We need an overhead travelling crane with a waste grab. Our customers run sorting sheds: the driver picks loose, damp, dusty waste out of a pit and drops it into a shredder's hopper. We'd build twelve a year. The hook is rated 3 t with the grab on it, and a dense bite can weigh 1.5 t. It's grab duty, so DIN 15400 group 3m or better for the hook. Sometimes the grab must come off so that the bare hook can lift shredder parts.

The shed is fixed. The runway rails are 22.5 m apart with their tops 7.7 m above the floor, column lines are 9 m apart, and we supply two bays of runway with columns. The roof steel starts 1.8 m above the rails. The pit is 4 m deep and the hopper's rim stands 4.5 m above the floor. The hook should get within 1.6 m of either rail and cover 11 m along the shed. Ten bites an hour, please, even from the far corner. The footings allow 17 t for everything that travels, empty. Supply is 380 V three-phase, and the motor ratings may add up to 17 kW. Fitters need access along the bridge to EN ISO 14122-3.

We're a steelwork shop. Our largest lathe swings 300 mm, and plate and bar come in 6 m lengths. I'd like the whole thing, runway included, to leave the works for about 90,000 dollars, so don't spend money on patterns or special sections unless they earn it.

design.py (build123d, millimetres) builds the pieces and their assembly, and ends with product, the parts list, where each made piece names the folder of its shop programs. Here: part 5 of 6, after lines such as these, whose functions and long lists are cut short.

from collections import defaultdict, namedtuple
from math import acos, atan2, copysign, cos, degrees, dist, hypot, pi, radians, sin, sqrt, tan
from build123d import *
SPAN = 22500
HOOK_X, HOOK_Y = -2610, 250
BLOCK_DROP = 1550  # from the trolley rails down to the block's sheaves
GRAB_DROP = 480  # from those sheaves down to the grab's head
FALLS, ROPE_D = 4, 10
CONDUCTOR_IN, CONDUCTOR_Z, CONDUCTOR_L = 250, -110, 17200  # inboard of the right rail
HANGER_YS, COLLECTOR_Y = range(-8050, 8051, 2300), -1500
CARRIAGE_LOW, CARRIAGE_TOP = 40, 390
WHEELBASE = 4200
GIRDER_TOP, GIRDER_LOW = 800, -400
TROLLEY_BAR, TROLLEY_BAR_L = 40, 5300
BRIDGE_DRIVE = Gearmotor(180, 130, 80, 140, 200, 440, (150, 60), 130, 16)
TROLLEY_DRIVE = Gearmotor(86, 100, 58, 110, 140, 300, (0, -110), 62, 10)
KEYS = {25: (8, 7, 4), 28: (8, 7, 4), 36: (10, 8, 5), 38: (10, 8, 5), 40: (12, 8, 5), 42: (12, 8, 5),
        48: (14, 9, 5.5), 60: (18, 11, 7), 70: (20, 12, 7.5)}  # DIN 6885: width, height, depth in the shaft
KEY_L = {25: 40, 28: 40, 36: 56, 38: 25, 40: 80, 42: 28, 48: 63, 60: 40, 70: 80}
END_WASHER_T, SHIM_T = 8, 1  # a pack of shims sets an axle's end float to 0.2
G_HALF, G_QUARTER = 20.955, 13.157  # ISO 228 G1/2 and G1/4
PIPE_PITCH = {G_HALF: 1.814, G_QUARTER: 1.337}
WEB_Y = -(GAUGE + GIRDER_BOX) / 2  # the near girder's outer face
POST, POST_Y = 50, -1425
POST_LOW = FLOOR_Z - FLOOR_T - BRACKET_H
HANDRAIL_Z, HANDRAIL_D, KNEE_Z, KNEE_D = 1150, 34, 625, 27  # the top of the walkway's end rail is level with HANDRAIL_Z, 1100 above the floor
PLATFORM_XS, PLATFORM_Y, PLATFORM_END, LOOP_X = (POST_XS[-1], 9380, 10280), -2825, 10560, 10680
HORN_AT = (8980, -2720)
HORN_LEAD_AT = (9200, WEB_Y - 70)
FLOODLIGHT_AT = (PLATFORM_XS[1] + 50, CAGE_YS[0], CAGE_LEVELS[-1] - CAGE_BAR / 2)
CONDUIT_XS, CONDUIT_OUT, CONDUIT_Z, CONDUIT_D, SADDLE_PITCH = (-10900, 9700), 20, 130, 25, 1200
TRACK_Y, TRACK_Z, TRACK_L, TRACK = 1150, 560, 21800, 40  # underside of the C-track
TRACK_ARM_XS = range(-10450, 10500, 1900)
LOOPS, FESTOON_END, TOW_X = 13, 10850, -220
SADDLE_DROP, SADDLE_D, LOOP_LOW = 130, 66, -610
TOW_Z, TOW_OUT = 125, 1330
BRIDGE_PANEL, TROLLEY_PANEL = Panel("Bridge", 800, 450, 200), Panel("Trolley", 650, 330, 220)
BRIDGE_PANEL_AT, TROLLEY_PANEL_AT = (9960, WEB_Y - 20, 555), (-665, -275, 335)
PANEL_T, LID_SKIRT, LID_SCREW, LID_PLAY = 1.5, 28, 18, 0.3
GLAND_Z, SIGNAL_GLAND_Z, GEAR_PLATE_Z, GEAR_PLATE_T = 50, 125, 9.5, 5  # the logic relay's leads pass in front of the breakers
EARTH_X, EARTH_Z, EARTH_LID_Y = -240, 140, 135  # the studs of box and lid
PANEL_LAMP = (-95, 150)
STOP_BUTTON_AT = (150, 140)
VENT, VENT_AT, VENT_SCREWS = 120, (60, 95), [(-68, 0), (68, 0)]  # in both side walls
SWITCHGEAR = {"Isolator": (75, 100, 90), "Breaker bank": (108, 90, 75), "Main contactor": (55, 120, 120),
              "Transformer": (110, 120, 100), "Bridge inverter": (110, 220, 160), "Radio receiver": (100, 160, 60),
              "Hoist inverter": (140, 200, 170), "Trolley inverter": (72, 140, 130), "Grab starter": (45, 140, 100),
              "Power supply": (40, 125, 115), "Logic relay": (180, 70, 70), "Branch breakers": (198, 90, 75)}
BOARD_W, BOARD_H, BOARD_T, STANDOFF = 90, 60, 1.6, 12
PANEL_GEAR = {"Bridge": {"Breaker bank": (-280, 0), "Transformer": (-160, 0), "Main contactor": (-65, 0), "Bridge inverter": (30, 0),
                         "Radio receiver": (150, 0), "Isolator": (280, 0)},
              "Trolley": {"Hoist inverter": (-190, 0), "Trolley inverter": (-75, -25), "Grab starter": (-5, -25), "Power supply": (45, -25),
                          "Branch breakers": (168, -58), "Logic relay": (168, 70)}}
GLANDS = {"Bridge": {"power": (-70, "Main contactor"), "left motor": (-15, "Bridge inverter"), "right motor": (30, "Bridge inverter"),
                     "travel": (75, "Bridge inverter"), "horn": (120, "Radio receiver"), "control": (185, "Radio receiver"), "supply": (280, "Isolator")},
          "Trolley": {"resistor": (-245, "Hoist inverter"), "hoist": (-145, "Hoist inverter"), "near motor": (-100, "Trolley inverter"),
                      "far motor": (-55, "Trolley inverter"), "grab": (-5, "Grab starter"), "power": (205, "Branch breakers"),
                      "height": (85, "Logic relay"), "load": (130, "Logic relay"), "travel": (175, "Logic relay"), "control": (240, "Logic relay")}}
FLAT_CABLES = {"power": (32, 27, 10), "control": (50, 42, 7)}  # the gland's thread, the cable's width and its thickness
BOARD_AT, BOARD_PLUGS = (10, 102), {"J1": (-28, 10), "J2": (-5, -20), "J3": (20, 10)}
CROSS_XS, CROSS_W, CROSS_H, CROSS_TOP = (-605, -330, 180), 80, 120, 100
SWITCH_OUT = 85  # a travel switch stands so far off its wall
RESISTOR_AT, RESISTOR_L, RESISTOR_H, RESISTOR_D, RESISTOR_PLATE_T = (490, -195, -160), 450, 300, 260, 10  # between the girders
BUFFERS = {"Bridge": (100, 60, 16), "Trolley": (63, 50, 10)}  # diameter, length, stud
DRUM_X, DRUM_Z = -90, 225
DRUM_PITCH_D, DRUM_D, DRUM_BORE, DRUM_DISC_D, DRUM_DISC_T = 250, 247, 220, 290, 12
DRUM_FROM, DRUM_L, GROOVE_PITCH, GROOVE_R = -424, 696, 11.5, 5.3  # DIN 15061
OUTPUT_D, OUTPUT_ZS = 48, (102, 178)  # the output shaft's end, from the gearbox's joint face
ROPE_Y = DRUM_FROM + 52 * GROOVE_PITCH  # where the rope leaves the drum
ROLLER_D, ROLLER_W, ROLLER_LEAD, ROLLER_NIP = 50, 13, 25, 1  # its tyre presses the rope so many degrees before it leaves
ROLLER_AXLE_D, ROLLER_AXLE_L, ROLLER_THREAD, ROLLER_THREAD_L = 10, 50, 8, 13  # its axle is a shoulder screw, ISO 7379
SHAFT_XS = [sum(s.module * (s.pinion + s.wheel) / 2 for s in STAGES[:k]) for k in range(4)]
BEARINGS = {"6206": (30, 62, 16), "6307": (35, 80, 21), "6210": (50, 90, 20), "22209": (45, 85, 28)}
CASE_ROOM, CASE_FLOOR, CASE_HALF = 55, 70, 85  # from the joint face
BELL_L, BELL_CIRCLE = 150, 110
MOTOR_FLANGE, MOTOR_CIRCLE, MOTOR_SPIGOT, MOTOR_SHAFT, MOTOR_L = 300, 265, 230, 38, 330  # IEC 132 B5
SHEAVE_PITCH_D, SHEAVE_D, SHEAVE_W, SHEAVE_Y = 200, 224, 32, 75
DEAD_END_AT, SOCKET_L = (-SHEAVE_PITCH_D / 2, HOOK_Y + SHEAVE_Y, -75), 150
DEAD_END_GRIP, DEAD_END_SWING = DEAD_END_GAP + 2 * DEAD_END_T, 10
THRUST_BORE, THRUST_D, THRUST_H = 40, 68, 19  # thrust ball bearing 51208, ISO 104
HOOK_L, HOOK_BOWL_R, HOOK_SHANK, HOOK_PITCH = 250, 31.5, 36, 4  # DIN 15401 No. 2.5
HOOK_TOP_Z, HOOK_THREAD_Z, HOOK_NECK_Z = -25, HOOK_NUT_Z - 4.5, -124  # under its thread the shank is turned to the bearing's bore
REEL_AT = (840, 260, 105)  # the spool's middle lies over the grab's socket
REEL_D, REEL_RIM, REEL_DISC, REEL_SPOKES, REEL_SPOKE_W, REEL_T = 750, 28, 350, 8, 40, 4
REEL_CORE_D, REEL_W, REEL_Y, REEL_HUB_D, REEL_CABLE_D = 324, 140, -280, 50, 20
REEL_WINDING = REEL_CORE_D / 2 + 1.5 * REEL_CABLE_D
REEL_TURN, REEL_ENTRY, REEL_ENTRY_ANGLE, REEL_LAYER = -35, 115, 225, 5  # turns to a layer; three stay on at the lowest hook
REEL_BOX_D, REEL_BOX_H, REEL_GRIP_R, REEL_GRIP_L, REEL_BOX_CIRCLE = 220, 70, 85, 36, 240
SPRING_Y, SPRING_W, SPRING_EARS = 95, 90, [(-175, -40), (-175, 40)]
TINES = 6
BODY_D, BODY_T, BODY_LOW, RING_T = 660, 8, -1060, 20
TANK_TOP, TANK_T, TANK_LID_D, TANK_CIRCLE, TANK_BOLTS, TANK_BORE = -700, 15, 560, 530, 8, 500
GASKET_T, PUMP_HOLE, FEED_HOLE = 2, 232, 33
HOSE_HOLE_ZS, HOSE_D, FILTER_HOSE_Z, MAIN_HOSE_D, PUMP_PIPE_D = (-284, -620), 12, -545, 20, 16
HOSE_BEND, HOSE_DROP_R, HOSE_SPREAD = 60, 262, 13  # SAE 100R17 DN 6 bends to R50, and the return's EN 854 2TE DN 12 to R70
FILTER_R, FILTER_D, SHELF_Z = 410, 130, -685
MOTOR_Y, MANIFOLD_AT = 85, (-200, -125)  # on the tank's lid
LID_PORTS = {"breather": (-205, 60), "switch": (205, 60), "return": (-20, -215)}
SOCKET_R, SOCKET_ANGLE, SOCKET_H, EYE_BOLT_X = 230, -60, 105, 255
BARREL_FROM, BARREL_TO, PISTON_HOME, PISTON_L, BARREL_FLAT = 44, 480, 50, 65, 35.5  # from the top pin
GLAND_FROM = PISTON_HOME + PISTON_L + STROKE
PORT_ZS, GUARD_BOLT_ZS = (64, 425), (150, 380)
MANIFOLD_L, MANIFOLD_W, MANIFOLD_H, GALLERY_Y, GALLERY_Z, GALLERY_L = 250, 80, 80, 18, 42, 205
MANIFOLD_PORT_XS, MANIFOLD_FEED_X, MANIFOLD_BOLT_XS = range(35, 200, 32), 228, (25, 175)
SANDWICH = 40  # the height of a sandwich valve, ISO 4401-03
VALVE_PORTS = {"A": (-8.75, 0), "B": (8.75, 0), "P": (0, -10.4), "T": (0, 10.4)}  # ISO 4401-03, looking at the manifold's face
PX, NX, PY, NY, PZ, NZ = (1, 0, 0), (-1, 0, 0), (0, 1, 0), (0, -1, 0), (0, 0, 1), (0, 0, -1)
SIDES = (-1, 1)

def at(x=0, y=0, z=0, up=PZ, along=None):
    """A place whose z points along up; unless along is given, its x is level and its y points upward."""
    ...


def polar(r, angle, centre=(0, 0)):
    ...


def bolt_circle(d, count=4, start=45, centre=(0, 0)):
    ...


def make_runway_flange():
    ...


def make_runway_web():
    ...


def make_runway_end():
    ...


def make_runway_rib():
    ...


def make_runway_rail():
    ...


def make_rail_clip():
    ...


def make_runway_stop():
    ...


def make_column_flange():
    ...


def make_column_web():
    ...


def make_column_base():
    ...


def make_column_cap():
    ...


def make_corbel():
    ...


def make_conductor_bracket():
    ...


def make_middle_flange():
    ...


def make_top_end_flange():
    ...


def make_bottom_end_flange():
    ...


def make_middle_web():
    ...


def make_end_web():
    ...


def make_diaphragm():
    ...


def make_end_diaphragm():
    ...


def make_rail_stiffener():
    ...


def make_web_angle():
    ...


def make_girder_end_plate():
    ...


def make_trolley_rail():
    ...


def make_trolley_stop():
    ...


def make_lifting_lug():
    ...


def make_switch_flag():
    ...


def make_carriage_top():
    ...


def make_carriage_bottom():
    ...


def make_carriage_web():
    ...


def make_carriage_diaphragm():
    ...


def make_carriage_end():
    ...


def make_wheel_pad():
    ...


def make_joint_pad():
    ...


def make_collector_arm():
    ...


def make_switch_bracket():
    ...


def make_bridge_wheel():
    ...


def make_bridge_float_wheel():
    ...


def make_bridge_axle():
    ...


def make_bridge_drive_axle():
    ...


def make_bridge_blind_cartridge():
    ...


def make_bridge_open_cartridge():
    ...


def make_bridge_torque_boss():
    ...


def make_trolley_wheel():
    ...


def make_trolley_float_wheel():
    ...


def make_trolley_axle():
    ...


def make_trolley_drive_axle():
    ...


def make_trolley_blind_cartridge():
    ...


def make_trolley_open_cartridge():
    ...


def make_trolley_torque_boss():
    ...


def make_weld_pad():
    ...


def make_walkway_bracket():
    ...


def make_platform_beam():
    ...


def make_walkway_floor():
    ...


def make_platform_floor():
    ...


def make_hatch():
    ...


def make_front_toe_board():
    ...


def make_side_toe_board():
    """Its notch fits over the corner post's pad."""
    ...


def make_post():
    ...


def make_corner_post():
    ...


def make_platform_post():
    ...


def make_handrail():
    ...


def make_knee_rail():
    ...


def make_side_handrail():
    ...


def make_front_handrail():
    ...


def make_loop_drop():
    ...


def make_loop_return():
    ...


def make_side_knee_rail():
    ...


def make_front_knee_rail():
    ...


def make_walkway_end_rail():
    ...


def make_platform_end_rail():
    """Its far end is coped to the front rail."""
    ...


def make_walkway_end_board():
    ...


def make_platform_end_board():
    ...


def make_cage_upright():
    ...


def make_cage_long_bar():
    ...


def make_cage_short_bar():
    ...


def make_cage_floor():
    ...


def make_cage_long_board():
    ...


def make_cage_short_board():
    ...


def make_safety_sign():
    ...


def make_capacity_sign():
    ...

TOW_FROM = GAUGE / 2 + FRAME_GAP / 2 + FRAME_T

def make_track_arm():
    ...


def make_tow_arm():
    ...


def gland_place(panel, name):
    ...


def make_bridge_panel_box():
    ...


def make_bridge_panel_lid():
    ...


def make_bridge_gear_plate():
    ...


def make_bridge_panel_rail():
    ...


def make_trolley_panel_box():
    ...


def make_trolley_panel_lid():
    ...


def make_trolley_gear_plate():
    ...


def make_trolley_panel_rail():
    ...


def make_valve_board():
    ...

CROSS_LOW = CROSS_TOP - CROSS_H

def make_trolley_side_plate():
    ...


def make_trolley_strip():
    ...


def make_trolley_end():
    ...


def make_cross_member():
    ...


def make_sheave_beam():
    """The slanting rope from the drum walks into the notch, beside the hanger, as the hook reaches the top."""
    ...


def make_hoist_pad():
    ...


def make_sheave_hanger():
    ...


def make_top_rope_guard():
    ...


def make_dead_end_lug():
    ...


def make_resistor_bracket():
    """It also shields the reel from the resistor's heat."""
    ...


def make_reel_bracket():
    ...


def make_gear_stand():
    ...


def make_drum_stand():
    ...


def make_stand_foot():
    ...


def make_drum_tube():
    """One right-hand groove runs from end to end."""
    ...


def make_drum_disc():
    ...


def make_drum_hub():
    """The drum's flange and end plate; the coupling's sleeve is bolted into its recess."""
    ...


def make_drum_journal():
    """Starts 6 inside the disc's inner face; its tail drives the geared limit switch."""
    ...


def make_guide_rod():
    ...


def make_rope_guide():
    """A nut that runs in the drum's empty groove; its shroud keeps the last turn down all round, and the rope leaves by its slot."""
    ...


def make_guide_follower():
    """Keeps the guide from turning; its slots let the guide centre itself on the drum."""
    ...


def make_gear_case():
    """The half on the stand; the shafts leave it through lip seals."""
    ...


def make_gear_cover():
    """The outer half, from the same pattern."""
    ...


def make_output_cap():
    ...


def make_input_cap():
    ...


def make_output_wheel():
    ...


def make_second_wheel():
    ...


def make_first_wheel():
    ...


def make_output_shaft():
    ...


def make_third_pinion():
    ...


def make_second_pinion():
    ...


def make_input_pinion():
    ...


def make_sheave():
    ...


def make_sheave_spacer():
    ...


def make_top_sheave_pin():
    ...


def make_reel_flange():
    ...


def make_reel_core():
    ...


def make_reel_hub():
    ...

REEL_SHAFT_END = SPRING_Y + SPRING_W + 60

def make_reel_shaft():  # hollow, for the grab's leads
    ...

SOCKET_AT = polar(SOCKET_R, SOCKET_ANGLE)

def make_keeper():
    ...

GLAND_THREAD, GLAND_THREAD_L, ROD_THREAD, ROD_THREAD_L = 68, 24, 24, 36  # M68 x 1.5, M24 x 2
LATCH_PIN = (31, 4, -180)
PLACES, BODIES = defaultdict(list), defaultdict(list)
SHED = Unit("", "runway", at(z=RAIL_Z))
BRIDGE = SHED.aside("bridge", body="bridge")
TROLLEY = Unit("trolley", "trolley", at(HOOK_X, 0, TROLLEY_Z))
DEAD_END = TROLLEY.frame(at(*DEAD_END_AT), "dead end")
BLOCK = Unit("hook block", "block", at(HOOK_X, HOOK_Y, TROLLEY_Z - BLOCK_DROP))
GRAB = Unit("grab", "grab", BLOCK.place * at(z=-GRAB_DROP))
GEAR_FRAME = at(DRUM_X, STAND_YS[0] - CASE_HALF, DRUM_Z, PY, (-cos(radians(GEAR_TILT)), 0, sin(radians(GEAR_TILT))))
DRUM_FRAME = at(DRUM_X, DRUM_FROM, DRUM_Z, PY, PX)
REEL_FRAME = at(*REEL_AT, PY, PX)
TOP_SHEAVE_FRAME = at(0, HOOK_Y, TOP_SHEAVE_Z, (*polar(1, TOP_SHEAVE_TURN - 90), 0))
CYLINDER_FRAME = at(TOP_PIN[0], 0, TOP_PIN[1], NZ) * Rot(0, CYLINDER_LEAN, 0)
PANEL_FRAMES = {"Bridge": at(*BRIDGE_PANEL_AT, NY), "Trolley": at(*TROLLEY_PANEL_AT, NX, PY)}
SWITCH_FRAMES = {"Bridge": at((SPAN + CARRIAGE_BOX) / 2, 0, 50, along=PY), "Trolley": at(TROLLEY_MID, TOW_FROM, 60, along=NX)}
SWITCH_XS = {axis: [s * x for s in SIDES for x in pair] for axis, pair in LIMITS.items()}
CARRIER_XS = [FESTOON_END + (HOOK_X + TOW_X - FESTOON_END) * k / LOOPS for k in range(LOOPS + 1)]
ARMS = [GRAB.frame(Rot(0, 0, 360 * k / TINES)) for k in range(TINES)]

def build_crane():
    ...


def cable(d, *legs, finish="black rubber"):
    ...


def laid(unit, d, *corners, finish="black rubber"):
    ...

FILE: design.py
def wound(unit, start, end):
    """A spiral about z between two places (radius, angle, z), with a point every 45 degrees or less."""
    count, way = int(abs(end[1] - start[1]) // 45.01) + 1, copysign(90, end[1] - start[1])
    places = [[a + (b - a) * k / count for a, b in zip(start, end)] for k in range(count + 1)]
    return [unit.on((*polar(r, angle), z), (*polar(1, angle + way), 0)) for r, angle, z in places]


def hoist_rope():
    """Four falls: drum, block, top sheave, block, wedge socket."""
    r, sheave, length = DRUM_PITCH_D / 2, SHEAVE_PITCH_D / 2, ROPE_Y - DRUM_FROM
    turns = wound(TROLLEY.frame(DRUM_FRAME, "drum"), (r, 630, 1.75 * GROOVE_PITCH), (r, 360 * length / GROOVE_PITCH, length))
    under = [wound(BLOCK.frame(at(up=PY, along=PX)), (sheave, 0, s * SHEAVE_Y), (sheave, 180, s * SHEAVE_Y)) for s in SIDES]
    over = wound(TROLLEY.frame(TOP_SHEAVE_FRAME), (sheave, 180, 0), (sheave, 0, 0))
    leaves, meets = Vector(DRUM_X + r, ROPE_Y, DRUM_Z), Vector(sheave, HOOK_Y - SHEAVE_Y, -BLOCK_DROP)
    guide = [TROLLEY.frame(at(), "rope guide").on(leaves, (meets - leaves).normalized())]
    socket = [BLOCK.on((-sheave, SHEAVE_Y, 40), PZ), DEAD_END.on((0, 0, -SOCKET_L), PZ)]
    return [cable(ROPE_D, *legs, finish="steel") for legs in ([turns], [guide, under[0], over, under[1], socket])]


def from_panel(panel, name, rise):
    """A cable's corners from its terminals straight out through its gland."""
    (x, y, z), gear = gland_place(panel, name).position, GLANDS[panel.name][name][1]
    edge, shoulder = PANEL_GEAR[panel.name][gear][1] - SWITCHGEAR[gear][1] / 2, GEAR_PLATE_Z + GEAR_PLATE_T + SWITCHGEAR[gear][2] - 12
    inside = [(edge, z)] if z < shoulder else [(edge + 8, shoulder), (edge + 8, z)]
    return [(PANEL_FRAMES[panel.name] * Pos(x, *p)).position for p in (*inside, (y - rise, z))]


def bridge_lead(name, level, *corners):
    """Corners are (x,), (x, y) or (x, y, z); what is left out is that of the run along the web."""
    y = BRIDGE_PANEL_AT[1] - GLAND_Z
    return from_panel(BRIDGE_PANEL, name, BRIDGE_PANEL_AT[2] - BRIDGE_PANEL.h / 2 - level) + [Vector(*c, *(y, level)[len(c) - 1:]) for c in corners]


def trolley_lead(name, rise, x, y, *corners):
    return from_panel(TROLLEY_PANEL, name, rise) + [Vector(c) for c in ((x, y, TROLLEY_PANEL_AT[2] + TROLLEY_PANEL.h / 2 + rise), *corners)]


def switch_leads(unit, axis, trunk):
    """Four leads lie side by side along the trunk and the frame, and each drops onto its switch."""
    d, leads = 5, []
    for x, lane in zip(SWITCH_XS[axis], ((1, 1, 1), (1, -1, -1), (-1, 1, -1), (-1, -1, 1))):
        way = [(SWITCH_FRAMES[axis].inverse() * Pos(p + Vector(lane) * d / 2)).position for p in trunk]
        _, y, z = way[-1]
        leads.append(laid(unit.frame(SWITCH_FRAMES[axis]), d, *way, (x, y, z), (x, -SWITCH_OUT, z), (x, -SWITCH_OUT, 26)))
    return leads


def festoon(name, side):
    """A flat cable from the bridge's panel, under both girders, over the saddles and along the tow arm to the trolley's panel."""
    d, lane = FLAT_CABLES[name][2], 20 * side
    r, y, x, tow = SADDLE_D / 2 + d / 2, TRACK_Y + lane, FESTOON_END + SADDLE_D / 2 + d / 2, TOW_X - 120 - lane
    way = BRIDGE.run(3.5 * d, *bridge_lead(name, 130 + 2 * lane, (x,), (x, WEB_Y - 70, lane - 30), (x, y, lane - 30), (x, y, 200)))
    for k, centre in enumerate(CARRIER_XS):
        saddle = BRIDGE.frame(at(centre, y, TRACK_Z - SADDLE_DROP - SADDLE_D / 2, NY), {0: "bridge", LOOPS: "trolley"}.get(k, f"carrier {k}"))
        way += wound(saddle, (r, 15 if k else 0, 0), (r, 165 if k < LOOPS else 90, 0))
        if k < LOOPS:
            way.append(BRIDGE.frame(at(), saddle.body).on(((centre + CARRIER_XS[k + 1]) / 2, y, LOOP_LOW), NX))
    low = TRACK_Z - SADDLE_DROP + d / 2 - GIRDER_TOP - TROLLEY_BAR
    home = trolley_lead(name, 100 + 2 * lane, -625 - lane, 260, (-625 - lane, 260, 170), (-625 - lane, 580 + lane, 170), (tow, 580 + lane, 170),
                        (tow, TOW_OUT, 170), (tow, TOW_OUT, low), (tow, y, low), (TOW_X - 30, y, low))
    return cable(d, way, TROLLEY.run(3.5 * d, *home[::-1]))


def bridge_cables():
    """Nothing lies on the floor: the left motor's lead runs in the conduit, and the horn's inside the platform's middle beam."""
    box_x, box_y, wall = SPAN / 2 - 395, 40 - WHEELBASE / 2, WEB_Y - CONDUIT_OUT
    shoe, (hx, hy), (lx, ly, lz) = (SPAN / 2 - CONDUCTOR_IN - 35, COLLECTOR_Y + 20, CONDUCTOR_Z - 110), HORN_LEAD_AT, FLOODLIGHT_AT
    beam, shelf, upright = PLATFORM_XS[1], POST_LOW + 10, PLATFORM_XS[1] - POST / 2 - 5
    leads = [("supply", 16, 245, (10340, WEB_Y - 38), (10700, WEB_Y - 38), (10700, WEB_Y - 38, shoe[2]), (10700, *shoe[1:]), shoe),
             ("horn", 9, 260, (BRIDGE_PANEL_AT[0] + GLANDS["Bridge"]["horn"][0], WEB_Y - 5), (beam, WEB_Y - 5), (hx, hy, CONDUIT_Z), (hx, hy, shelf),
              (beam, hy, shelf), (beam, HORN_AT[1], shelf), (HORN_AT[0] + 50, HORN_AT[1], shelf))]
    for s, name in zip(SIDES, ("left motor", "right motor")):
        leads.append((name, 12, CONDUIT_Z, (BRIDGE_PANEL_AT[0] + s * 120, wall), (s * 11030, wall), (s * 11030, -1300), (s * 11030, -1300, 370),
                      (s * box_x, -1300, 370), (s * box_x, box_y, 370)))
    lamp = laid(BRIDGE, 7, (HORN_AT[0] + 48, HORN_AT[1] + 12, shelf), (beam - 12, HORN_AT[1] + 12, shelf), (beam - 12, ly - 100, shelf),
                (upright, ly - 50, shelf), (upright, ly, shelf), (upright, ly, lz + 60), (lx - 115, ly, lz - 40), (lx - 115, ly, lz - 120), (lx - 80, ly, lz - 120))
    trunk = bridge_lead("travel", 215, (10960,), (10960, -1250), (10960, -1250, CARRIAGE_TOP + 5), (SPAN / 2, -1250, CARRIAGE_TOP + 5))
    return [*[laid(BRIDGE, d, *bridge_lead(name, *way)) for name, d, *way in leads], lamp, *switch_leads(BRIDGE, "Bridge", trunk),
            festoon("power", -1), festoon("control", 1)]

def trolley_cables():
    """They drop behind the panel, and leave its lid free."""
    box = [(GEAR_FRAME * Pos(SHAFT_XS[3] + x, 162, CASE_HALF + BELL_L + 150)).position for x in (170, 60)]
    (rx, ry, _), (px, py, pz), deck, under = REEL_AT, DEAD_END_AT, CROSS_TOP + 9, CROSS_LOW - 5
    rings, grid = ry + SPRING_Y + SPRING_W + 75, RESISTOR_AT[1] - RESISTOR_D + 40
    leads = [("hoist", 16, 86, -600, -330, *box),
             ("resistor", 10, 65, -630, -520, (-630, -520, deck), (-530, grid, deck), (-530, grid, under), (RESISTOR_AT[0] - RESISTOR_L / 2, grid, under)),
             *[(name, 12, 115 - 8 * s, -680, 130 + 15 * s, (-680, 130 + 15 * s, 80), (-990, 130 + 15 * s, 80), (-990, 384 * s, 80)) for s, name in zip(SIDES, ("near motor", "far motor"))],
             ("grab", 16, 86, -625, 200, (-625, 200, deck), (-625, rings, deck), (rx - 60, rings, deck)),
             ("height", 9, 160, -590, 200, (-590, 200, DRUM_Z), (-590, 420, DRUM_Z), (DRUM_X - 60, 420, DRUM_Z)),
             ("load", 9, 150, -555, 200, (-555, 200, pz), (-555, 460, pz), (px, 460, pz), (px, py + DEAD_END_GRIP / 2 + 50, pz))]
    trunk = trolley_lead("travel", 140, -575, 230, (-575, 230, 185), (-575, TOW_FROM, 185))
    return [laid(TROLLEY, d, *trolley_lead(name, *way)) for name, d, *way in leads] + switch_leads(TROLLEY, "Trolley", trunk)


def terminal(panel, gear, side=1, inset=10):
    """A place on the +y or -y face of a piece of switchgear, inset from its -x end."""
    (x, y), (w, h, _) = PANEL_GEAR[panel][gear], SWITCHGEAR[gear]
    return x - w / 2 + inset, y + side * h / 2


def panel_wires():
    wires = []
    links = {"Bridge": [("Isolator", "Breaker bank", 8), ("Breaker bank", "Main contactor", 8), ("Breaker bank", "Transformer", 4), ("Main contactor", "Bridge inverter", 6),
                        ("Transformer", "Radio receiver", 4), ("Bridge inverter", "Radio receiver", 4), ("Transformer", "Main contactor", 3)],
             "Trolley": [("Power supply", "Logic relay", 3), ("Hoist inverter", "Logic relay", 4), ("Trolley inverter", "Logic relay", 4), ("Grab starter", "Logic relay", 3)]}
    bridge, trolley = BRIDGE.frame(PANEL_FRAMES["Bridge"]), TROLLEY.frame(PANEL_FRAMES["Trolley"])
    for unit, name, low in ((bridge, "Bridge", 22), (trolley, "Trolley", 46)):
        for k, (a, b, d) in enumerate(links[name]):
            (x0, y0), (x1, y1), y, z = terminal(name, a), terminal(name, b), 135 + 10 * (k % 2), low + 6 * k
            wires.append(laid(unit, d, (x0, y0, z), (x0, y, z), (x1, y, z), (x1, y1, z)))
    for k, (gear, d, z) in enumerate((("Power supply", 4, 27), ("Grab starter", 6, 35), ("Trolley inverter", 5, 64), ("Hoist inverter", 6, 72))):
        (x0, y0), (x1, y1) = terminal("Trolley", "Branch breakers", -1, 18 + 50 * k), terminal("Trolley", gear, -1)
        wires.append(laid(trolley, d, (x0, y0, z), (x0, -135, z), (x1, -135, z), (x1, y1, z)))
    for unit, panel, source in ((bridge, BRIDGE_PANEL, "Transformer"), (trolley, TROLLEY_PANEL, "Power supply")):
        fan, (x, y), z = panel.w / 2 - 25, terminal(panel.name, source, inset=30), VENT_AT[1] + 5
        wires.append(laid(unit, 4, (fan, VENT_AT[0] + VENT / 2, z), (fan, 150, z), (x, 150, z), (x, y, z)))
        edge, lug = SWITCHGEAR[next(iter(PANEL_GEAR[panel.name]))][1] / 2, EARTH_X + 20
        for x, y, z in ((EARTH_X - 8, panel.h / 2 - PANEL_T - 3, EARTH_Z), (EARTH_X, EARTH_LID_Y, panel.d - 1)):
            wires.append(laid(unit, 4, (x, edge, 70), (x, y, 70), (lug + 40, y, 70), (lug + 40, y, z), (lug, y, z), finish="#8fb526 plastic"))
    (x, y), z, (coil, _) = STOP_BUTTON_AT, BRIDGE_PANEL.d + PANEL_T - 28, PANEL_GEAR["Bridge"]["Main contactor"]
    wires += [laid(bridge, 3, (x - 5, y, z), (x - 5, y, 100), (coil, y, 100), (coil, 60, 100), finish="red rubber"),
              laid(bridge, 3, (x + 5, y, z), (x + 5, y, 40), (x + 5, 80, 40), finish="red rubber"),
              laid(trolley, 4, (12 - TROLLEY_PANEL.w / 2, *PANEL_LAMP), (-260, *PANEL_LAMP))]
    plugs = {name: (BOARD_AT[0] + x, BOARD_AT[1] + y) for name, (x, y) in BOARD_PLUGS.items()}
    z = GEAR_PLATE_Z + STANDOFF + BOARD_T + 8
    for plug, gear, level in (("J1", "Power supply", 90), ("J3", "Grab starter", 80)):
        x, y = terminal("Trolley", gear, inset=25)
        wires.append(laid(trolley, 4, (*plugs[plug], z), (*plugs[plug], level), (x, plugs[plug][1], level), (x, y, level)))
    return wires + [laid(trolley, 4, (*plugs["J2"], z), (*plugs["J2"], 55), (terminal("Trolley", "Logic relay", inset=0)[0], plugs["J2"][1], 55))]


def reel_cables():
    """Two layers on the reel; the sheath ends in the terminal box, and a sleeved lead of thin-walled cores goes on through the shaft to the slip ring."""
    fixed = TROLLEY.frame(REEL_FRAME)
    reel, angle, d, layer = fixed.frame(at(), "reel"), REEL_TURN + REEL_ENTRY_ANGLE, REEL_CABLE_D, 360 * REEL_LAYER
    far, near, first, lid = REEL_Y + REEL_ENTRY, REEL_Y + REEL_T + 11, REEL_WINDING - d, REEL_Y - REEL_BOX_H + 15
    plug = Vector(SOCKET_AT[0], HOOK_Y + SOCKET_AT[1], RING_T + SOCKET_H - BLOCK_DROP - GRAB_DROP) - Vector(REEL_AT)
    leaves = degrees(atan2(-plug.Z, plug.X) + acos(REEL_WINDING / hypot(plug.X, plug.Z)))
    marks = [(first, angle, far), (first, angle - layer, near), (REEL_WINDING, angle - layer - 360, near), (REEL_WINDING, leaves - 2 * layer - 360, far)]
    slant = (cos(radians(leaves - 90)), 0, -sin(radians(leaves - 90)))
    hanging = [fixed.on((*polar(REEL_WINDING, leaves), far), (*polar(1, leaves - 90), 0)),
               GRAB.on((SOCKET_AT[0] + 15, SOCKET_AT[1], RING_T + SOCKET_H + 110), slant), GRAB.on((*SOCKET_AT, RING_T + SOCKET_H), NZ)]
    entry = reel.frame(Rot(0, 0, angle))
    return [cable(d, *[wound(reel, a, b)[k > 0:] for k, (a, b) in enumerate(zip(marks, marks[1:]))]), cable(d, hanging),
            laid(entry, d, (first, 0, far), (REEL_GRIP_R, 0, far), (REEL_GRIP_R, 0, REEL_Y - 10)),
            laid(entry, 10, (REEL_GRIP_R, 0, REEL_Y - 10), (REEL_GRIP_R, 0, lid), (0, 0, lid), (0, 0, REEL_SHAFT_END))]


def grab_lines():
    (mx, my), (sx, sy), (rx, ry), (px, py) = MANIFOLD_AT, LID_PORTS["switch"], LID_PORTS["return"], SOCKET_AT
    deck, plug, level = TANK_TOP + GASKET_T, RING_T - 15, FILTER_HOSE_Z
    top, feed, coil = deck + MANIFOLD_H + 22, mx + MANIFOLD_FEED_X, mx + MANIFOLD_L + 2 * SANDWICH + 23
    lines = [laid(GRAB, 14, (px + 12, py, plug), (px + 40, py, -280), (150, MOTOR_Y + 60, -280), (0, MOTOR_Y + 162, -280), (0, MOTOR_Y + 162, deck + 231)),
             laid(GRAB, 6, (px + 10, py - 12, plug), (px + 20, py - 12, -380), (sx, sy, -550), (sx, sy, TANK_TOP + 60)),
             *[laid(GRAB, 6, (px - 5 * s, py - 10, plug), (px - 5 * s, py - 10, -450), (coil, my + 70 * s, -550), (coil, my + 70 * s, deck + 60)) for s in SIDES],
             laid(GRAB, PUMP_PIPE_D, (feed, MOTOR_Y - 95, deck - 244), (feed, my, deck - 244), (feed, my, deck - 22), finish="zinc steel"),  # steel pipe 16 x 2
             laid(GRAB, MAIN_HOSE_D, (feed, my, top), (feed, my, level + 40), (feed, -290, level), (feed, -FILTER_R, level), (feed, -FILTER_R, SHELF_Z + 63)),
             laid(GRAB, MAIN_HOSE_D, (-feed, -FILTER_R, SHELF_Z + 63), (-feed, -FILTER_R, level), (rx, ry, level), (rx, ry, TANK_TOP + 22))]
    for n, (k, x) in enumerate(zip((3, 1, 5, 2, 0, 4), MANIFOLD_PORT_XS)):
        cylinder, angle = ARMS[k].frame(CYLINDER_FRAME, f"cylinder {k + 1}"), 360 * k / TINES
        for s, port, hole, over in zip(SIDES, PORT_ZS, HOSE_HOLE_ZS, (-174, -96)):
            start, z, drop = (mx + x, my + s * (GALLERY_Y + 2)), over + 13 * n, polar(HOSE_DROP_R, angle)
            inside = GRAB.run(HOSE_BEND, (*start, top), (*start, z), (*polar(HOSE_DROP_R, angle - s * HOSE_SPREAD), z), (*drop, hole),
                              (*polar(BODY_D / 2 - 4, angle), hole))
            lines.append(cable(HOSE_D, inside, [cylinder.on((-BARREL_FLAT - 42, 0, port), PX)]))
    return lines


def cables():
    return hoist_rope() + bridge_cables() + trolley_cables() + panel_wires() + reel_cables() + grab_lines()


# ---- Parts list

S235, S355, DC01, C45 = "mild steel S235", "structural steel S355", "steel DC01", "steel C45"
CRMO, CASE_STEEL, BRONZE = "alloy steel 42CrMo4", "case-hardening steel 16MnCr5", "phosphor bronze"
YELLOW, GRAB_YELLOW, GREY, BLACK = "#dba622 paint", "#d6981a paint", "#6f787c paint", "#17191c paint"
NAVY, BLUE, RED, WHITE = "#1b3048 paint", "#1f4f70 paint", "#b5302e paint", "#eeeeea paint"

MADE = [
    (S355, GREY, ["Runway flange", "Runway web", "Runway end", "Runway rib", "Runway stop"]),
    (S355, GREY, ["Column base", "Column web", "Column flange", "Corbel", "Column cap"]),
    (S355, BLACK, ["Runway rail", "Trolley rail"]),
    (S235, GREY, ["Conductor bracket", "Switch flag"]),
    (S355, YELLOW, ["Middle flange", "Top end flange", "Bottom end flange", "Middle web", "End web", "Girder end plate", "Trolley stop", "Lifting lug",
                    "Carriage top", "Carriage bottom", "Carriage web", "Carriage end", "Wheel pad", "Joint pad", "Bridge torque boss",
                    "End diaphragm", "Platform beam"]),
    (S235, YELLOW, ["Diaphragm", "Rail stiffener", "Web angle", "Carriage diaphragm", "Collector arm", "Switch bracket", "Walkway bracket",
                    "Walkway floor", "Platform floor", "Hatch", "Front toe board", "Side toe board", "Post", "Corner post", "Platform post", "Handrail",
                    "Knee rail", "Side handrail", "Front handrail", "Loop drop", "Loop return", "Side knee rail", "Front knee rail", "Cage upright",
                    "Cage long bar", "Cage short bar", "Cage floor", "Cage long board", "Cage short board", "Weld pad", "Track arm", "Tow arm",
                    "Bridge panel rail"]),
    (DC01, WHITE, ["Safety sign", "Capacity sign"]),
    (CRMO, "blackened steel", ["Bridge wheel", "Bridge float wheel", "Trolley wheel", "Trolley float wheel"]),
    (CRMO, "steel", ["Bridge axle", "Bridge drive axle", "Trolley axle", "Trolley drive axle", "Output shaft", "Block pin", "Crosshead", "Hook nut"]),
    (C45, YELLOW, ["Bridge blind cartridge", "Bridge open cartridge"]),
    (C45, BLACK, ["Trolley blind cartridge", "Trolley open cartridge"]),
    (DC01, BLUE, ["Bridge panel box", "Bridge panel lid"]),
    (DC01, NAVY, ["Trolley panel box", "Trolley panel lid"]),
    (S235, "zinc steel", ["Bridge gear plate", "Trolley gear plate"]),
    ("FR4", "green plastic", ["Valve board"]),
    (S355, BLACK, ["Trolley side plate", "Trolley strip", "Trolley end", "Trolley torque boss", "Trolley panel rail", "Cross member", "Sheave beam",
                   "Hoist pad", "Sheave hanger", "Dead end lug", "Reel bracket", "Block cheek"]),
    (S355, NAVY, ["Gear stand", "Drum stand", "Stand foot", "Drum tube", "Drum disc", "Drum hub", "Drum journal"]),
    ("cast iron", NAVY, ["Gear case", "Gear cover"]),
    ("aluminium 6061-T6", "aluminium", ["Output cap"]),
    (C45, "brass", ["Input cap"]),  # yellow-passivated zinc
    (CASE_STEEL, "steel", ["Output wheel", "Second wheel", "First wheel", "Third pinion", "Second pinion", "Input pinion",
                           "Top sheave pin", "Pivot pin", "Cylinder pin"]),
    (C45, "steel", ["Guide rod", "Reel shaft", "Sheave spacer", "Manifold"]),
    ("ductile iron", "blackened steel", ["Rope guide", "Sheave", "Cylinder gland", "Piston"]),
    (BRONZE, "bronze", ["Guide follower", "Pivot bush", "Eye bush"]),
    (S235, BLACK, ["Top rope guard"]),
    (DC01, RED, ["Sheave cover", "Rope guard"]),
    (S235, RED, ["Reel flange", "Reel core", "Reel hub"]),
    (S355, GRAB_YELLOW, ["Grab shell", "Head ring", "Tank floor", "Tank rim", "Tank lid", "Cylinder lug", "Tine lug", "Tine rib", "Petal", "Tine back",
                         "Petal gusset", "Pivot boss", "Cylinder eye", "Cylinder base", "Barrel", "Port boss", "Guard boss"]),
    (S235, GRAB_YELLOW, ["Hand cover", "Hood", "Collar plate", "Filter shelf", "Cylinder guard", "Keeper"]),
    (S355, "#38342e paint", ["Head cover", "Grab eye"]),
    (S355, "chrome", ["Piston rod"]),
    ("wear steel 450 HB", GRAB_YELLOW, ["Tine tip"]),
    ("rubber NBR", "black rubber", ["Tank gasket", "Bell gasket", "Manifold gasket"]),
    (S235, YELLOW, ["Walkway end rail", "Walkway end board", "Platform end rail", "Platform end board"]),
    (S355, BLACK, ["Resistor bracket"]),
    (S355, GREY, ["Rail clip"]),
]
PIECES = {name: {"folder": name.lower().replace(" ", "_"), "material": material, "finish": finish} for material, finish, names in MADE for name in names}
PIECES["Conductor pad"] = {**PIECES["Weld pad"], "finish": GREY}


def thread(d, pitch, start, end, male=False):
    return {"male": male, "d": d, "pitch": pitch, "from": start, "to": end}


def stud(d, pitch, length):
    return [thread(d, pitch, (0, 0, 0), (0, 0, -length), True)]


def buy(name, what, finish=None, material="steel", grams=None, **more):
    PIECES[name] = {"bought": what, **({"finish": finish, "material": material} if finish else {}), **({"grams": grams} if grams else {}), **more}


def list_bought():
    for name in PLACES:
        kind, _, size = name.rpartition(" ")
        standard = {"Bolt": "ISO4017", "Nut": "ISO4032", "Dowel": "ISO2338", "Set screw": "ISO4026",
                    "Screw": "ISO7045" if size in ("M3x6", "M5x8", "M5x10", "M5x12") else "ISO10642" if size == "M12x30" else "ISO4762"}.get(kind)
        if standard:
            buy(name, f"{standard} {size}")
    for d, (width, height, _) in KEYS.items():
        buy(f"Key {d}", f"parallel key DIN 6885 A {width} x {height} x {KEY_L[d]}", "steel")
    for size, (bore, outside, width) in BEARINGS.items():
        for ring in ("inner", "outer"):
            buy(f"Bearing {size} {ring}", f"{'spherical roller' if size == '22209' else 'ball'} bearing {size}-2RS, {bore} x {outside} x {width}", "steel")
    for part in ("seat", "race"):
        buy(f"Thrust bearing {part}", f"thrust ball bearing 51208, {THRUST_BORE} x {THRUST_D} x {THRUST_H}", "steel")
    for d in (10, 16):
        buy(f"Washer M{d}", f"shaft end washer for M{d}, {END_WASHER_T} thick", "zinc steel")
    buy("Bridge shims", "pack of shim rings DIN 988 65 x 85", "steel")
    buy("Trolley shims", "pack of shim rings DIN 988 50 x 62", "steel")
    buy("Spring pin", "slotted spring pin ISO 8752 6 x 50", "blackened steel", "spring steel")
    buy("Grease nipple", "grease nipple DIN 71412 A M8", "zinc steel", threads=stud(8, 1.25, 8))
    buy("Washer M12", "plain washer ISO 7089, 13 x 24 x 2.5", "zinc steel")
    buy("Clinch nut", "CLINCH M5")
    buy("Earth stud", "STUD M6x12")
    buy("Earth lug", "crimp ring lug M6 for the earth wire", "zinc steel", "copper")
    for size in PANEL_GEAR:
        buy(f"{size} lid gasket", "self-adhesive EPDM foam gasket strip 10 x 3", "black rubber", "foam")
    buy("Standoff", f"STANDOFF M3x{STANDOFF}")
    buy("Plate spacer", "steel spacer 18 x 8.5 x 8", "zinc steel")
    buy("Circlip", "circlip DIN 472 80 x 2.5", "blackened steel", "spring steel", flexible=True)
    buy("O ring", "ORING 58x3", "black rubber", "rubber NBR")
    buy("Output seal", "shaft lip seal DIN 3760 50 x 72 x 8 NBR", "black rubber", "rubber NBR")
    buy("Input seal", "shaft lip seal DIN 3760 30 x 47 x 7 NBR", "black rubber", "rubber NBR")
    buy("Rod seal", "hydraulic rod seal 36 x 44 x 6 NBR", "black rubber", "rubber NBR")
    buy("Wiper", "rod wiper ISO 6195-A 36 x 44 NBR", "black rubber", "rubber NBR")
    buy("Piston seal", "hydraulic piston seal 63 x 52 x 6.5 NBR", "black rubber", "rubber NBR")
    for size, (d, length, bolt) in BUFFERS.items():
        buy(f"{size} buffer", f"polyurethane crane buffer {d} x {length} with an M{bolt} stud", "black rubber", "TPU", threads=stud(bolt, {16: 2, 10: 1.5}[bolt], 1.2 * bolt))
    for part in ("foot", "leaf"):
        buy(f"Hinge {part}", "weld-on hinge 100 x 16", YELLOW, S235)

    for size, rating, grams in (("Bridge", "1.5 kW, 37:1, hollow output 40", 42000), ("Trolley", "0.37 kW, 35:1, hollow output 25", 15000)):
        what = f"geared brake motor, 380 V {rating}"
        buy(f"{size} gearmotor", what, BLUE, "cast iron", grams)
        buy(f"{size} gearmotor shaft", what, "steel")
    for size, bolt in (("Bridge", BRIDGE_DRIVE.bolt), ("Trolley", TROLLEY_DRIVE.bolt)):
        what = f"bonded rubber torque-arm bush {2.5 * bolt:g} for M{bolt}, with its steel sleeve"
        buy(f"{size} torque bush", what, "black rubber", "rubber NBR")
        buy(f"{size} torque sleeve", what, "zinc steel")
    for use, what, grams in (("Hoist", "four-pole brake motor IEC 132 B5, 380 V 5.5 kW, IP55, 80 N m brake, with thermistors", 34000),
                             ("Grab", "four-pole motor IEC 132 B5, 380 V 7.5 kW, IP55, with thermistors", 42000)):
        buy(f"{use} motor stator", what, BLUE, "cast iron", grams)
        buy(f"{use} motor rotor", what, "steel", grams=17000)
        buy(f"{use} motor cowl", what, BLUE, grams=900)
        buy(f"{use} terminal box", what, "#b9b8ae paint", "aluminium", 700)
    buy("Hoist brake", PIECES["Hoist motor stator"]["bought"], "blackened steel", grams=9000)
    buy("Hoist brake disc", PIECES["Hoist motor stator"]["bought"], "steel", grams=800)
    buy("Pump bell housing", "bell housing for IEC 132 B5, 300 x 150", "aluminium", "aluminium")
    buy("Hoist bell housing", "tapped bell housing for IEC 132 B5, 300 x 150", NAVY, "cast iron",
        threads=[thread(12, 1.75, (*p, BELL_L), (*p, BELL_L - 16)) for p in bolt_circle(MOTOR_CIRCLE)])
    buy("Jaw coupling", "jaw coupling size 38, keyed bores 28 and 38", "steel")
    for part, grams in (("", 1100), (" shaft", 80)):
        buy(f"Geared switch{part}", "geared limit switch with four cams, 60:1, 250 V 3 A", "#b9b8ae plastic", "PA6-GF30", grams)
    buy("Coupling hub", f"hub of a barrel coupling for rope drums, 3 kN m, keyed bore {OUTPUT_D}", "steel")
    buy("Coupling sleeve", "flanged sleeve of the barrel coupling, sealed and greased", "blackened steel")
    buy("Coupling washer", f"shaft end washer 65 for M16, {END_WASHER_T} thick", "zinc steel")
    buy("Pressure roller", f"polyurethane-tyred roller {ROLLER_D} x {ROLLER_W} with a plain bearing for a 10 pin", "#c9772b plastic", "TPU")
    buy("Shoulder screw", f"shoulder screw ISO 7379 {ROLLER_AXLE_D} x {ROLLER_AXLE_L}, M{ROLLER_THREAD}", "blackened steel",
        threads=stud(ROLLER_THREAD, 1.25, ROLLER_THREAD_L))
    buy("Rope clamp", "drum rope clamp for 10 mm rope", "zinc steel")
    buy("Wedge socket", "closed-eye wedge socket EN 13411-7 for 10 mm rope", "zinc steel")
    buy("Load pin", "load measuring pin 20 mm with a keeper slot, 10 kN, 24 V, 4 to 20 mA", "stainless steel")
    buy("Hook", "forged shank hook DIN 15401 No. 2.5, class T, 4 t in group 4m of DIN 15400", BLACK,
        threads=[thread(HOOK_SHANK, HOOK_PITCH, (0, 0, HOOK_TOP_Z), (0, 0, HOOK_THREAD_Z), True), thread(5, 0.8, LATCH_PIN, (LATCH_PIN[0], -4, LATCH_PIN[2]))])
    buy("Hook latch", "safety latch for hook No. 2.5", "zinc steel")
    buy("Shackle", "bolt-type anchor shackle 8.5 t, bow", "blackened steel")
    buy("Shackle pin", "cross-drilled pin of the 8.5 t shackle", "blackened steel", threads=[thread(24, 3, (0, 0, -46.9), (0, 0, -80), True)])
    buy("Shackle nut", "nut of the 8.5 t shackle", "blackened steel", threads=[thread(24, 3, (0, 0, 0), (0, 0, 21.5))])
    what = "spring drive cassette for a cable reel, 12 working turns, 40 N m"
    buy("Reel spring case", what, BLACK, grams=16000,
        threads=[thread(6, 1, (*p, SPRING_Y + SPRING_W), (*p, SPRING_Y + SPRING_W - 14)) for p in bolt_circle(140, 3)])
    buy("Reel spring arbor", what, "steel")
    for part, grams in (("case", 1400), ("rotor", 700)):
        buy(f"Slip ring {part}", "slip ring with a keyed hub, 4 x 25 A at 380 V and 6 signal ways", "black plastic", "PA6-GF30", grams)

    what = "pressure-compensated axial piston pump, 18 cm3, 140 bar, with strainer"
    buy("Pump body", what, BLACK, "cast iron", 12000, threads=[thread(10, 1.5, (*p, 0), (*p, -18)) for p in bolt_circle(BELL_CIRCLE)])
    buy("Pump shaft", what, "steel")
    buy("Relief valve", "sandwich relief valve ISO 4401-03, set to 160 bar", "blackened steel", grams=1200)
    buy("Load holding valve", "sandwich double pilot-operated check valve ISO 4401-03", "blackened steel", grams=1100)
    buy("Solenoid valve", "4/3 solenoid valve ISO 4401-03, open centre (at rest P, A and B to T), 24 V 30 W", BLUE, "cast iron", 2000)
    buy("Valve screw", "screw M5 x 130, 12.9, from the valve maker's stacking kit", "blackened steel", threads=[thread(5, 0.8, (0, 0, -108), (0, 0, -130), True)])
    buy("Return filter", "in-line return filter, 60 L/min, 10 micron", GRAB_YELLOW, "aluminium", 3500)
    for name, what, finish in (("Hose fitting", "stud fitting G1/2 for hose or 16 pipe, 250 bar", "zinc steel"), ("Oil plug", "sealing plug G1/2", "blackened steel"),
                               ("Breather", "filler breather G1/2 with a dipstick", "zinc steel"), ("Vent plug", "gearbox vent plug G1/2", "blackened steel"),
                               ("Oil switch", "oil level and temperature switch G1/2 with stem and float, 24 V", "brass"),
                               ("Return pipe", "hose fitting G1/2 with a drop pipe", "zinc steel")):
        buy(name, what, finish, threads=stud(G_HALF, PIPE_PITCH[G_HALF], 11))
    buy("Cylinder fitting", "hose fitting G1/4, 250 bar", "zinc steel", threads=stud(G_QUARTER, PIPE_PITCH[G_QUARTER], 11))
    buy("Hose grommet", "open grommet for a 40 hole in 8 plate", "black rubber", "rubber NBR")
    buy("Reel grommet", "cable grommet for a 30 hole in 4 plate", "black rubber", "rubber NBR")
    buy("Reel terminal box", "reel terminal box with lid, ten terminals 380 V 25 A and a strain-relief gland, IP65", "black plastic", "PA6-GF30", 900)
    buy("Shaft bush", "insulating cable bush for a 12 bore", "black plastic", "PA6")
    buy("Grab socket", "keyed ten-pole socket with plug and cable grip, 380 V 25 A, IP67", "black plastic", "aluminium", 600)
    buy("Eye bolt", "eye bolt DIN 580 M16", "zinc steel", threads=stud(16, 2, 19))

    buy("Conductor rail", "insulated four-pole conductor rail with hangers, 380 V 60 A", "#d2542e plastic", "PVC", 26000,
        threads=[thread(8, 1.25, (0, y, 0), (0, y, -20)) for y in HANGER_YS])
    buy("Collector", "sprung four-pole current collector, 380 V 60 A", "black plastic", "PA6-GF30", 1200,
        threads=[thread(10, 1.5, (s * 20, 0, 0), (s * 20, 24, 0)) for s in SIDES])
    buy("Festoon track", "galvanised C-track 40 x 40 in coupled lengths, with hangers", "zinc steel",
        threads=[thread(8, 1.25, (x, 0, TRACK + 12), (x, 0, TRACK)) for x in TRACK_ARM_XS])
    for name, what in (("Cable carrier", "flat-cable carrier"), ("Tow clamp", "weld-on tow clamp"), ("Festoon end clamp", "end clamp")):
        buy(name, f"{what} for C-track 40", "zinc steel", grams=700)
    buy("Cable gland", "cable gland M25 x 1.5", "light grey plastic", "PA6", threads=stud(25, 1.5, 12))
    for name, what, grams in (("Filter fan", "filter fan 120, 24 to 48 V 12 W, 60 m3/h", 600), ("Outlet grille", "outlet grille 120 with a filter mat", 200)):
        buy(name, what, "#22384e plastic", "ABS", grams, threads=[thread(5, 0.8, (*p, 0), (*p, 12)) for p in VENT_SCREWS])
    for name, d in (("Handrail plug", HANDRAIL_D), ("Knee rail plug", KNEE_D)):
        buy(name, f"ribbed push-in end plug for {d} x 2 tube", "#dba622 plastic", "HDPE")
    buy("Lock nut M25", "lock nut M25 x 1.5", "brass", "brass", threads=[thread(25, 1.5, (0, 0, 0), (0, 0, 5))])
    for size, width, thickness in FLAT_CABLES.values():
        buy(f"Flat gland M{size}", f"flat-cable gland M{size} x 1.5 for {width} x {thickness}", "light grey plastic", "PA6", threads=stud(size, 1.5, 12))
        buy(f"Lock nut M{size}", f"lock nut M{size} x 1.5", "brass", "brass", threads=[thread(size, 1.5, (0, 0, 0), (0, 0, 5))])
    buy("Warning lamp", "red LED signal lamp 24 V 2 W, M25", "#e5342b plastic", "PC", 120, threads=stud(25, 1.5, 12))
    buy("Stop button", "emergency stop button, two break contacts, 48 V 6 A, M25", "#d0211c plastic", "PC", 70, threads=stud(25, 1.5, 30))
    buy("Isolator handle", "padlockable door handle with its shaft, M25", "#d0211c plastic", "PC", 120, threads=stud(25, 1.5, 12))
    buy("Brake resistor", "steel-grid brake resistor in a louvred case, 75 ohm, 3.5 kW steady, with a thermal switch", "zinc steel", grams=9000)
    buy("Travel switch", "inductive proximity switch M18 x 1, range 12 mm, 20 to 250 V", "brass", "brass", 120,
        threads=[thread(18, 1, (0, 0, 20), (0, 0, -80), True)])
    buy("Lock nut M18", "lock nut M18 x 1", "brass", "brass", threads=[thread(18, 1, (0, 0, 0), (0, 0, 4))])
    what = "horn with flashing beacon, 48 V 15 W"
    buy("Horn", what, "#d8d8d2 plastic", "ABS", 600, threads=[thread(6, 1, (*p, 0), (*p, 18)) for p in bolt_circle(70, 2, 0)])
    buy("Beacon", what, "#c0211c plastic", "PC", 200)
    what = "LED floodlight 48 V 30 W, IP65, with its weld-on stirrup"
    buy("Floodlight", what, GREY, "aluminium", 1500)
    buy("Floodlight stirrup", what, GREY, S235)
    buy("Conduit", f"steel conduit {CONDUIT_D} in coupled lengths, with end bushes and weld-on saddles", BLACK, S235)
    for name, what, grams in (("Isolator", "isolator switch 380 V with 40 A fuses", 700), ("Breaker bank", "circuit breakers with phase monitor, 380 V 2 A, 16 A and 32 A", 900),
                              ("Main contactor", "main contactor 380 V 50 A, coil 48 V", 1000), ("Transformer", "fused control transformer 380 V to 48 V, 160 VA", 3200),
                              ("Bridge inverter", "inverter 380 V 4 kW 9.5 A with brake output, resistor and four limit inputs", 2400),
                              ("Radio receiver", "crane radio receiver 48 V with stop relay and potential-free contacts", 600),
                              ("Hoist inverter", "hoist inverter 380 V 7.5 kW 17 A with brake output, chopper and overload input", 3800),
                              ("Trolley inverter", "inverter 380 V 1.1 kW 3 A with brake output", 1100),
                              ("Grab starter", "motor starter 380 V 18 A with overload relay", 900), ("Power supply", "power supply 380 V to 24 V 5 A", 600),
                              ("Branch breakers", "circuit breakers on one busbar, 380 V 6 A, 10 A, 20 A, and 20 A curve D with 30 mA earth-leakage trip", 1400),
                              ("Logic relay", "logic relay 24 V with 24 inputs, one of 4 to 20 mA, and 12 outputs", 400)):
        buy(name, what, "#8d9094 plastic", "PC-ABS V0", grams)

    mouth = BARREL_TO - GLAND_FROM
    PIECES["Barrel"]["threads"] = [thread(GLAND_THREAD, 1.5, (0, 0, BARREL_TO), (0, 0, BARREL_TO - GLAND_THREAD_L))]
    PIECES["Cylinder gland"]["threads"] = [thread(GLAND_THREAD, 1.5, (0, 0, mouth - GLAND_THREAD_L + 2), (0, 0, mouth - 4), True)]
    PIECES["Piston"]["threads"] = [thread(ROD_THREAD, 2, (0, 0, PISTON_L), (0, 0, PISTON_L - ROD_THREAD_L - 4))]
    PIECES["Piston rod"]["threads"] = [thread(ROD_THREAD, 2, (0, 0, -ROD_THREAD_L), (0, 0, -5), True)]


def copies(name, piece):
    return [place * piece for place in PLACES[name]]


def oil_way(port, side):
    """Through the manifold, from a port of the valve to the furthest cylinder's fitting."""
    manifold = GRAB.frame(at(*MANIFOLD_AT, TANK_TOP + GASKET_T))
    return {"of": "oil", "bar": 160, "bore": 4, "in": manifold.point(MANIFOLD_L - 2, VALVE_PORTS[port][0], GALLERY_Z),
            "out": manifold.point(MANIFOLD_PORT_XS[0], side * (GALLERY_Y + 2), MANIFOLD_H + 20)}


def rods(stroke):
    return {f"rod {k + 1}": stroke for k in range(TINES)}


if __name__ == "__main__":
    build_crane()
    list_bought()
    assembly = Compound(children=[
        *copies("Column base", make_column_base()),  # Column base
        *copies("Column web", make_column_web()),  # Column web
        *copies("Column flange", make_column_flange()),  # Column flange
        *copies("Corbel", make_corbel()),  # Corbel
        *copies("Column cap", make_column_cap()),  # Column cap
        *copies("Runway flange", make_runway_flange()),  # Runway flange
        *copies("Runway web", make_runway_web()),  # Runway web
        *copies("Runway rib", make_runway_rib()),  # Runway rib
        *copies("Runway rail", make_runway_rail()),  # Runway rail
        *copies("Rail clip", make_rail_clip()),  # Rail clip
        *copies("Runway end", make_runway_end()),  # Runway end
        *copies("Runway stop", make_runway_stop()),  # Runway stop
        *copies("Switch flag", make_switch_flag()),  # Switch flag
        *copies("Conductor pad", make_weld_pad()),  # Conductor pad
        *copies("Conductor bracket", make_conductor_bracket()),  # Conductor bracket
        *copies("Carriage top", make_carriage_top()),  # Carriage top
        *copies("Carriage diaphragm", make_carriage_diaphragm()),  # Carriage diaphragm
        *copies("Carriage web", make_carriage_web()),  # Carriage web
        *copies("Carriage bottom", make_carriage_bottom()),  # Carriage bottom
        *copies("Carriage end", make_carriage_end()),  # Carriage end
        *copies("Joint pad", make_joint_pad()),  # Joint pad
        *copies("Wheel pad", make_wheel_pad()),  # Wheel pad
        *copies("Bridge torque boss", make_bridge_torque_boss()),  # Bridge torque boss
        *copies("Bridge blind cartridge", make_bridge_blind_cartridge()),  # Bridge blind cartridge
        *copies("Bridge float wheel", make_bridge_float_wheel()),  # Bridge float wheel
        *copies("Bridge drive axle", make_bridge_drive_axle()),  # Bridge drive axle
        *copies("Bridge open cartridge", make_bridge_open_cartridge()),  # Bridge open cartridge
        *copies("Bridge axle", make_bridge_axle()),  # Bridge axle
        *copies("Switch bracket", make_switch_bracket()),  # Switch bracket
        *copies("Bridge wheel", make_bridge_wheel()),  # Bridge wheel
        *copies("Top end flange", make_top_end_flange()),  # Top end flange
        *copies("Middle flange", make_middle_flange()),  # Middle flange
        *copies("Rail stiffener", make_rail_stiffener()),  # Rail stiffener
        *copies("End diaphragm", make_end_diaphragm()),  # End diaphragm
        *copies("Diaphragm", make_diaphragm()),  # Diaphragm
        *copies("Web angle", make_web_angle()),  # Web angle
        *copies("End web", make_end_web()),  # End web
        *copies("Middle web", make_middle_web()),  # Middle web
        *copies("Bottom end flange", make_bottom_end_flange()),  # Bottom end flange
        *copies("Trolley rail", make_trolley_rail()),  # Trolley rail
        *copies("Girder end plate", make_girder_end_plate()),  # Girder end plate
        *copies("Trolley stop", make_trolley_stop()),  # Trolley stop
        *copies("Lifting lug", make_lifting_lug()),  # Lifting lug
        *copies("Bridge panel rail", make_bridge_panel_rail()),  # Bridge panel rail
        *copies("Weld pad", make_weld_pad()),  # Weld pad
        *copies("Platform beam", make_platform_beam()),  # Platform beam
        *copies("Walkway bracket", make_walkway_bracket()),  # Walkway bracket
        *copies("Cage upright", make_cage_upright()),  # Cage upright
        *copies("Cage long bar", make_cage_long_bar()),  # Cage long bar
        *copies("Cage short bar", make_cage_short_bar()),  # Cage short bar
        *copies("Cage floor", make_cage_floor()),  # Cage floor
        *copies("Cage long board", make_cage_long_board()),  # Cage long board
        *copies("Cage short board", make_cage_short_board()),  # Cage short board
        *copies("Walkway floor", make_walkway_floor()),  # Walkway floor

        *copies("Platform floor", make_platform_floor()),  # Platform floor
        *copies("Post", make_post()),  # Post
        *copies("Corner post", make_corner_post()),  # Corner post
        *copies("Platform post", make_platform_post()),  # Platform post
        *copies("Knee rail", make_knee_rail()),  # Knee rail
        *copies("Handrail", make_handrail()),  # Handrail
        *copies("Front toe board", make_front_toe_board()),  # Front toe board
        *copies("Side toe board", make_side_toe_board()),  # Side toe board
        *copies("Front knee rail", make_front_knee_rail()),  # Front knee rail
        *copies("Side knee rail", make_side_knee_rail()),  # Side knee rail
        *copies("Side handrail", make_side_handrail()),  # Side handrail
        *copies("Front handrail", make_front_handrail()),  # Front handrail
        *copies("Loop return", make_loop_return()),  # Loop return
        *copies("Loop drop", make_loop_drop()),  # Loop drop
        *copies("Walkway end board", make_walkway_end_board()),  # Walkway end board
        *copies("Walkway end rail", make_walkway_end_rail()),  # Walkway end rail
        *copies("Platform end board", make_platform_end_board()),  # Platform end board
        *copies("Platform end rail", make_platform_end_rail()),  # Platform end rail
        *copies("Safety sign", make_safety_sign()),  # Safety sign
        *copies("Capacity sign", make_capacity_sign()),  # Capacity sign
        *copies("Hatch", make_hatch()),  # Hatch
        *copies("Track arm", make_track_arm()),  # Track arm
        *copies("Bridge panel box", make_bridge_panel_box()),  # Bridge panel box
        *copies("Bridge panel lid", make_bridge_panel_lid()),  # Bridge panel lid
        *copies("Bridge gear plate", make_bridge_gear_plate()),  # Bridge gear plate
        *copies("Collector arm", make_collector_arm()),  # Collector arm
        *copies("Trolley side plate", make_trolley_side_plate()),  # Trolley side plate
        *copies("Cross member", make_cross_member()),  # Cross member
        *copies("Trolley strip", make_trolley_strip()),  # Trolley strip
        *copies("Trolley end", make_trolley_end()),  # Trolley end
        *copies("Trolley torque boss", make_trolley_torque_boss()),  # Trolley torque boss
        *copies("Sheave beam", make_sheave_beam()),  # Sheave beam
        *copies("Hoist pad", make_hoist_pad()),  # Hoist pad
        *copies("Sheave hanger", make_sheave_hanger()),  # Sheave hanger
        *copies("Top rope guard", make_top_rope_guard()),  # Top rope guard
        *copies("Dead end lug", make_dead_end_lug()),  # Dead end lug
        *copies("Reel bracket", make_reel_bracket()),  # Reel bracket
        *copies("Resistor bracket", make_resistor_bracket()),  # Resistor bracket
        *copies("Trolley panel rail", make_trolley_panel_rail()),  # Trolley panel rail
        *copies("Trolley blind cartridge", make_trolley_blind_cartridge()),  # Trolley blind cartridge
        *copies("Trolley float wheel", make_trolley_float_wheel()),  # Trolley float wheel
        *copies("Trolley drive axle", make_trolley_drive_axle()),  # Trolley drive axle
        *copies("Trolley open cartridge", make_trolley_open_cartridge()),  # Trolley open cartridge
        *copies("Trolley wheel", make_trolley_wheel()),  # Trolley wheel
        *copies("Trolley axle", make_trolley_axle()),  # Trolley axle
        *copies("Sheave", make_sheave()),  # Sheave
        *copies("Sheave spacer", make_sheave_spacer()),  # Sheave spacer
        *copies("Top sheave pin", make_top_sheave_pin()),  # Top sheave pin
        *copies("Keeper", make_keeper()),  # Keeper
        *copies("Gear stand", make_gear_stand()),  # Gear stand
        *copies("Stand foot", make_stand_foot()),  # Stand foot
        *copies("Gear case", make_gear_case()),  # Gear case
        *copies("Output shaft", make_output_shaft()),  # Output shaft
        *copies("Output wheel", make_output_wheel()),  # Output wheel
        *copies("Input pinion", make_input_pinion()),  # Input pinion
        *copies("Second pinion", make_second_pinion()),  # Second pinion
        *copies("First wheel", make_first_wheel()),  # First wheel
        *copies("Third pinion", make_third_pinion()),  # Third pinion
        *copies("Second wheel", make_second_wheel()),  # Second wheel
        *copies("Gear cover", make_gear_cover()),  # Gear cover
        *copies("Output cap", make_output_cap()),  # Output cap
        *copies("Input cap", make_input_cap()),  # Input cap
        *copies("Drum tube", make_drum_tube()),  # Drum tube
        *copies("Drum disc", make_drum_disc()),  # Drum disc
        *copies("Drum hub", make_drum_hub()),  # Drum hub
        *copies("Drum journal", make_drum_journal()),  # Drum journal
        *copies("Rope guide", make_rope_guide()),  # Rope guide
        *copies("Guide follower", make_guide_follower()),  # Guide follower
        *copies("Guide rod", make_guide_rod()),  # Guide rod
        *copies("Drum stand", make_drum_stand()),  # Drum stand
        *copies("Reel shaft", make_reel_shaft()),  # Reel shaft
        *copies("Reel hub", make_reel_hub()),  # Reel hub
        *copies("Reel flange", make_reel_flange()),  # Reel flange
        *copies("Reel core", make_reel_core()),  # Reel core
        *copies("Trolley panel box", make_trolley_panel_box()),  # Trolley panel box
        *copies("Trolley panel lid", make_trolley_panel_lid()),  # Trolley panel lid
        *copies("Trolley gear plate", make_trolley_gear_plate()),  # Trolley gear plate
        *copies("Valve board", make_valve_board()),  # Valve board
        *copies("Tow arm", make_tow_arm()),  # Tow arm
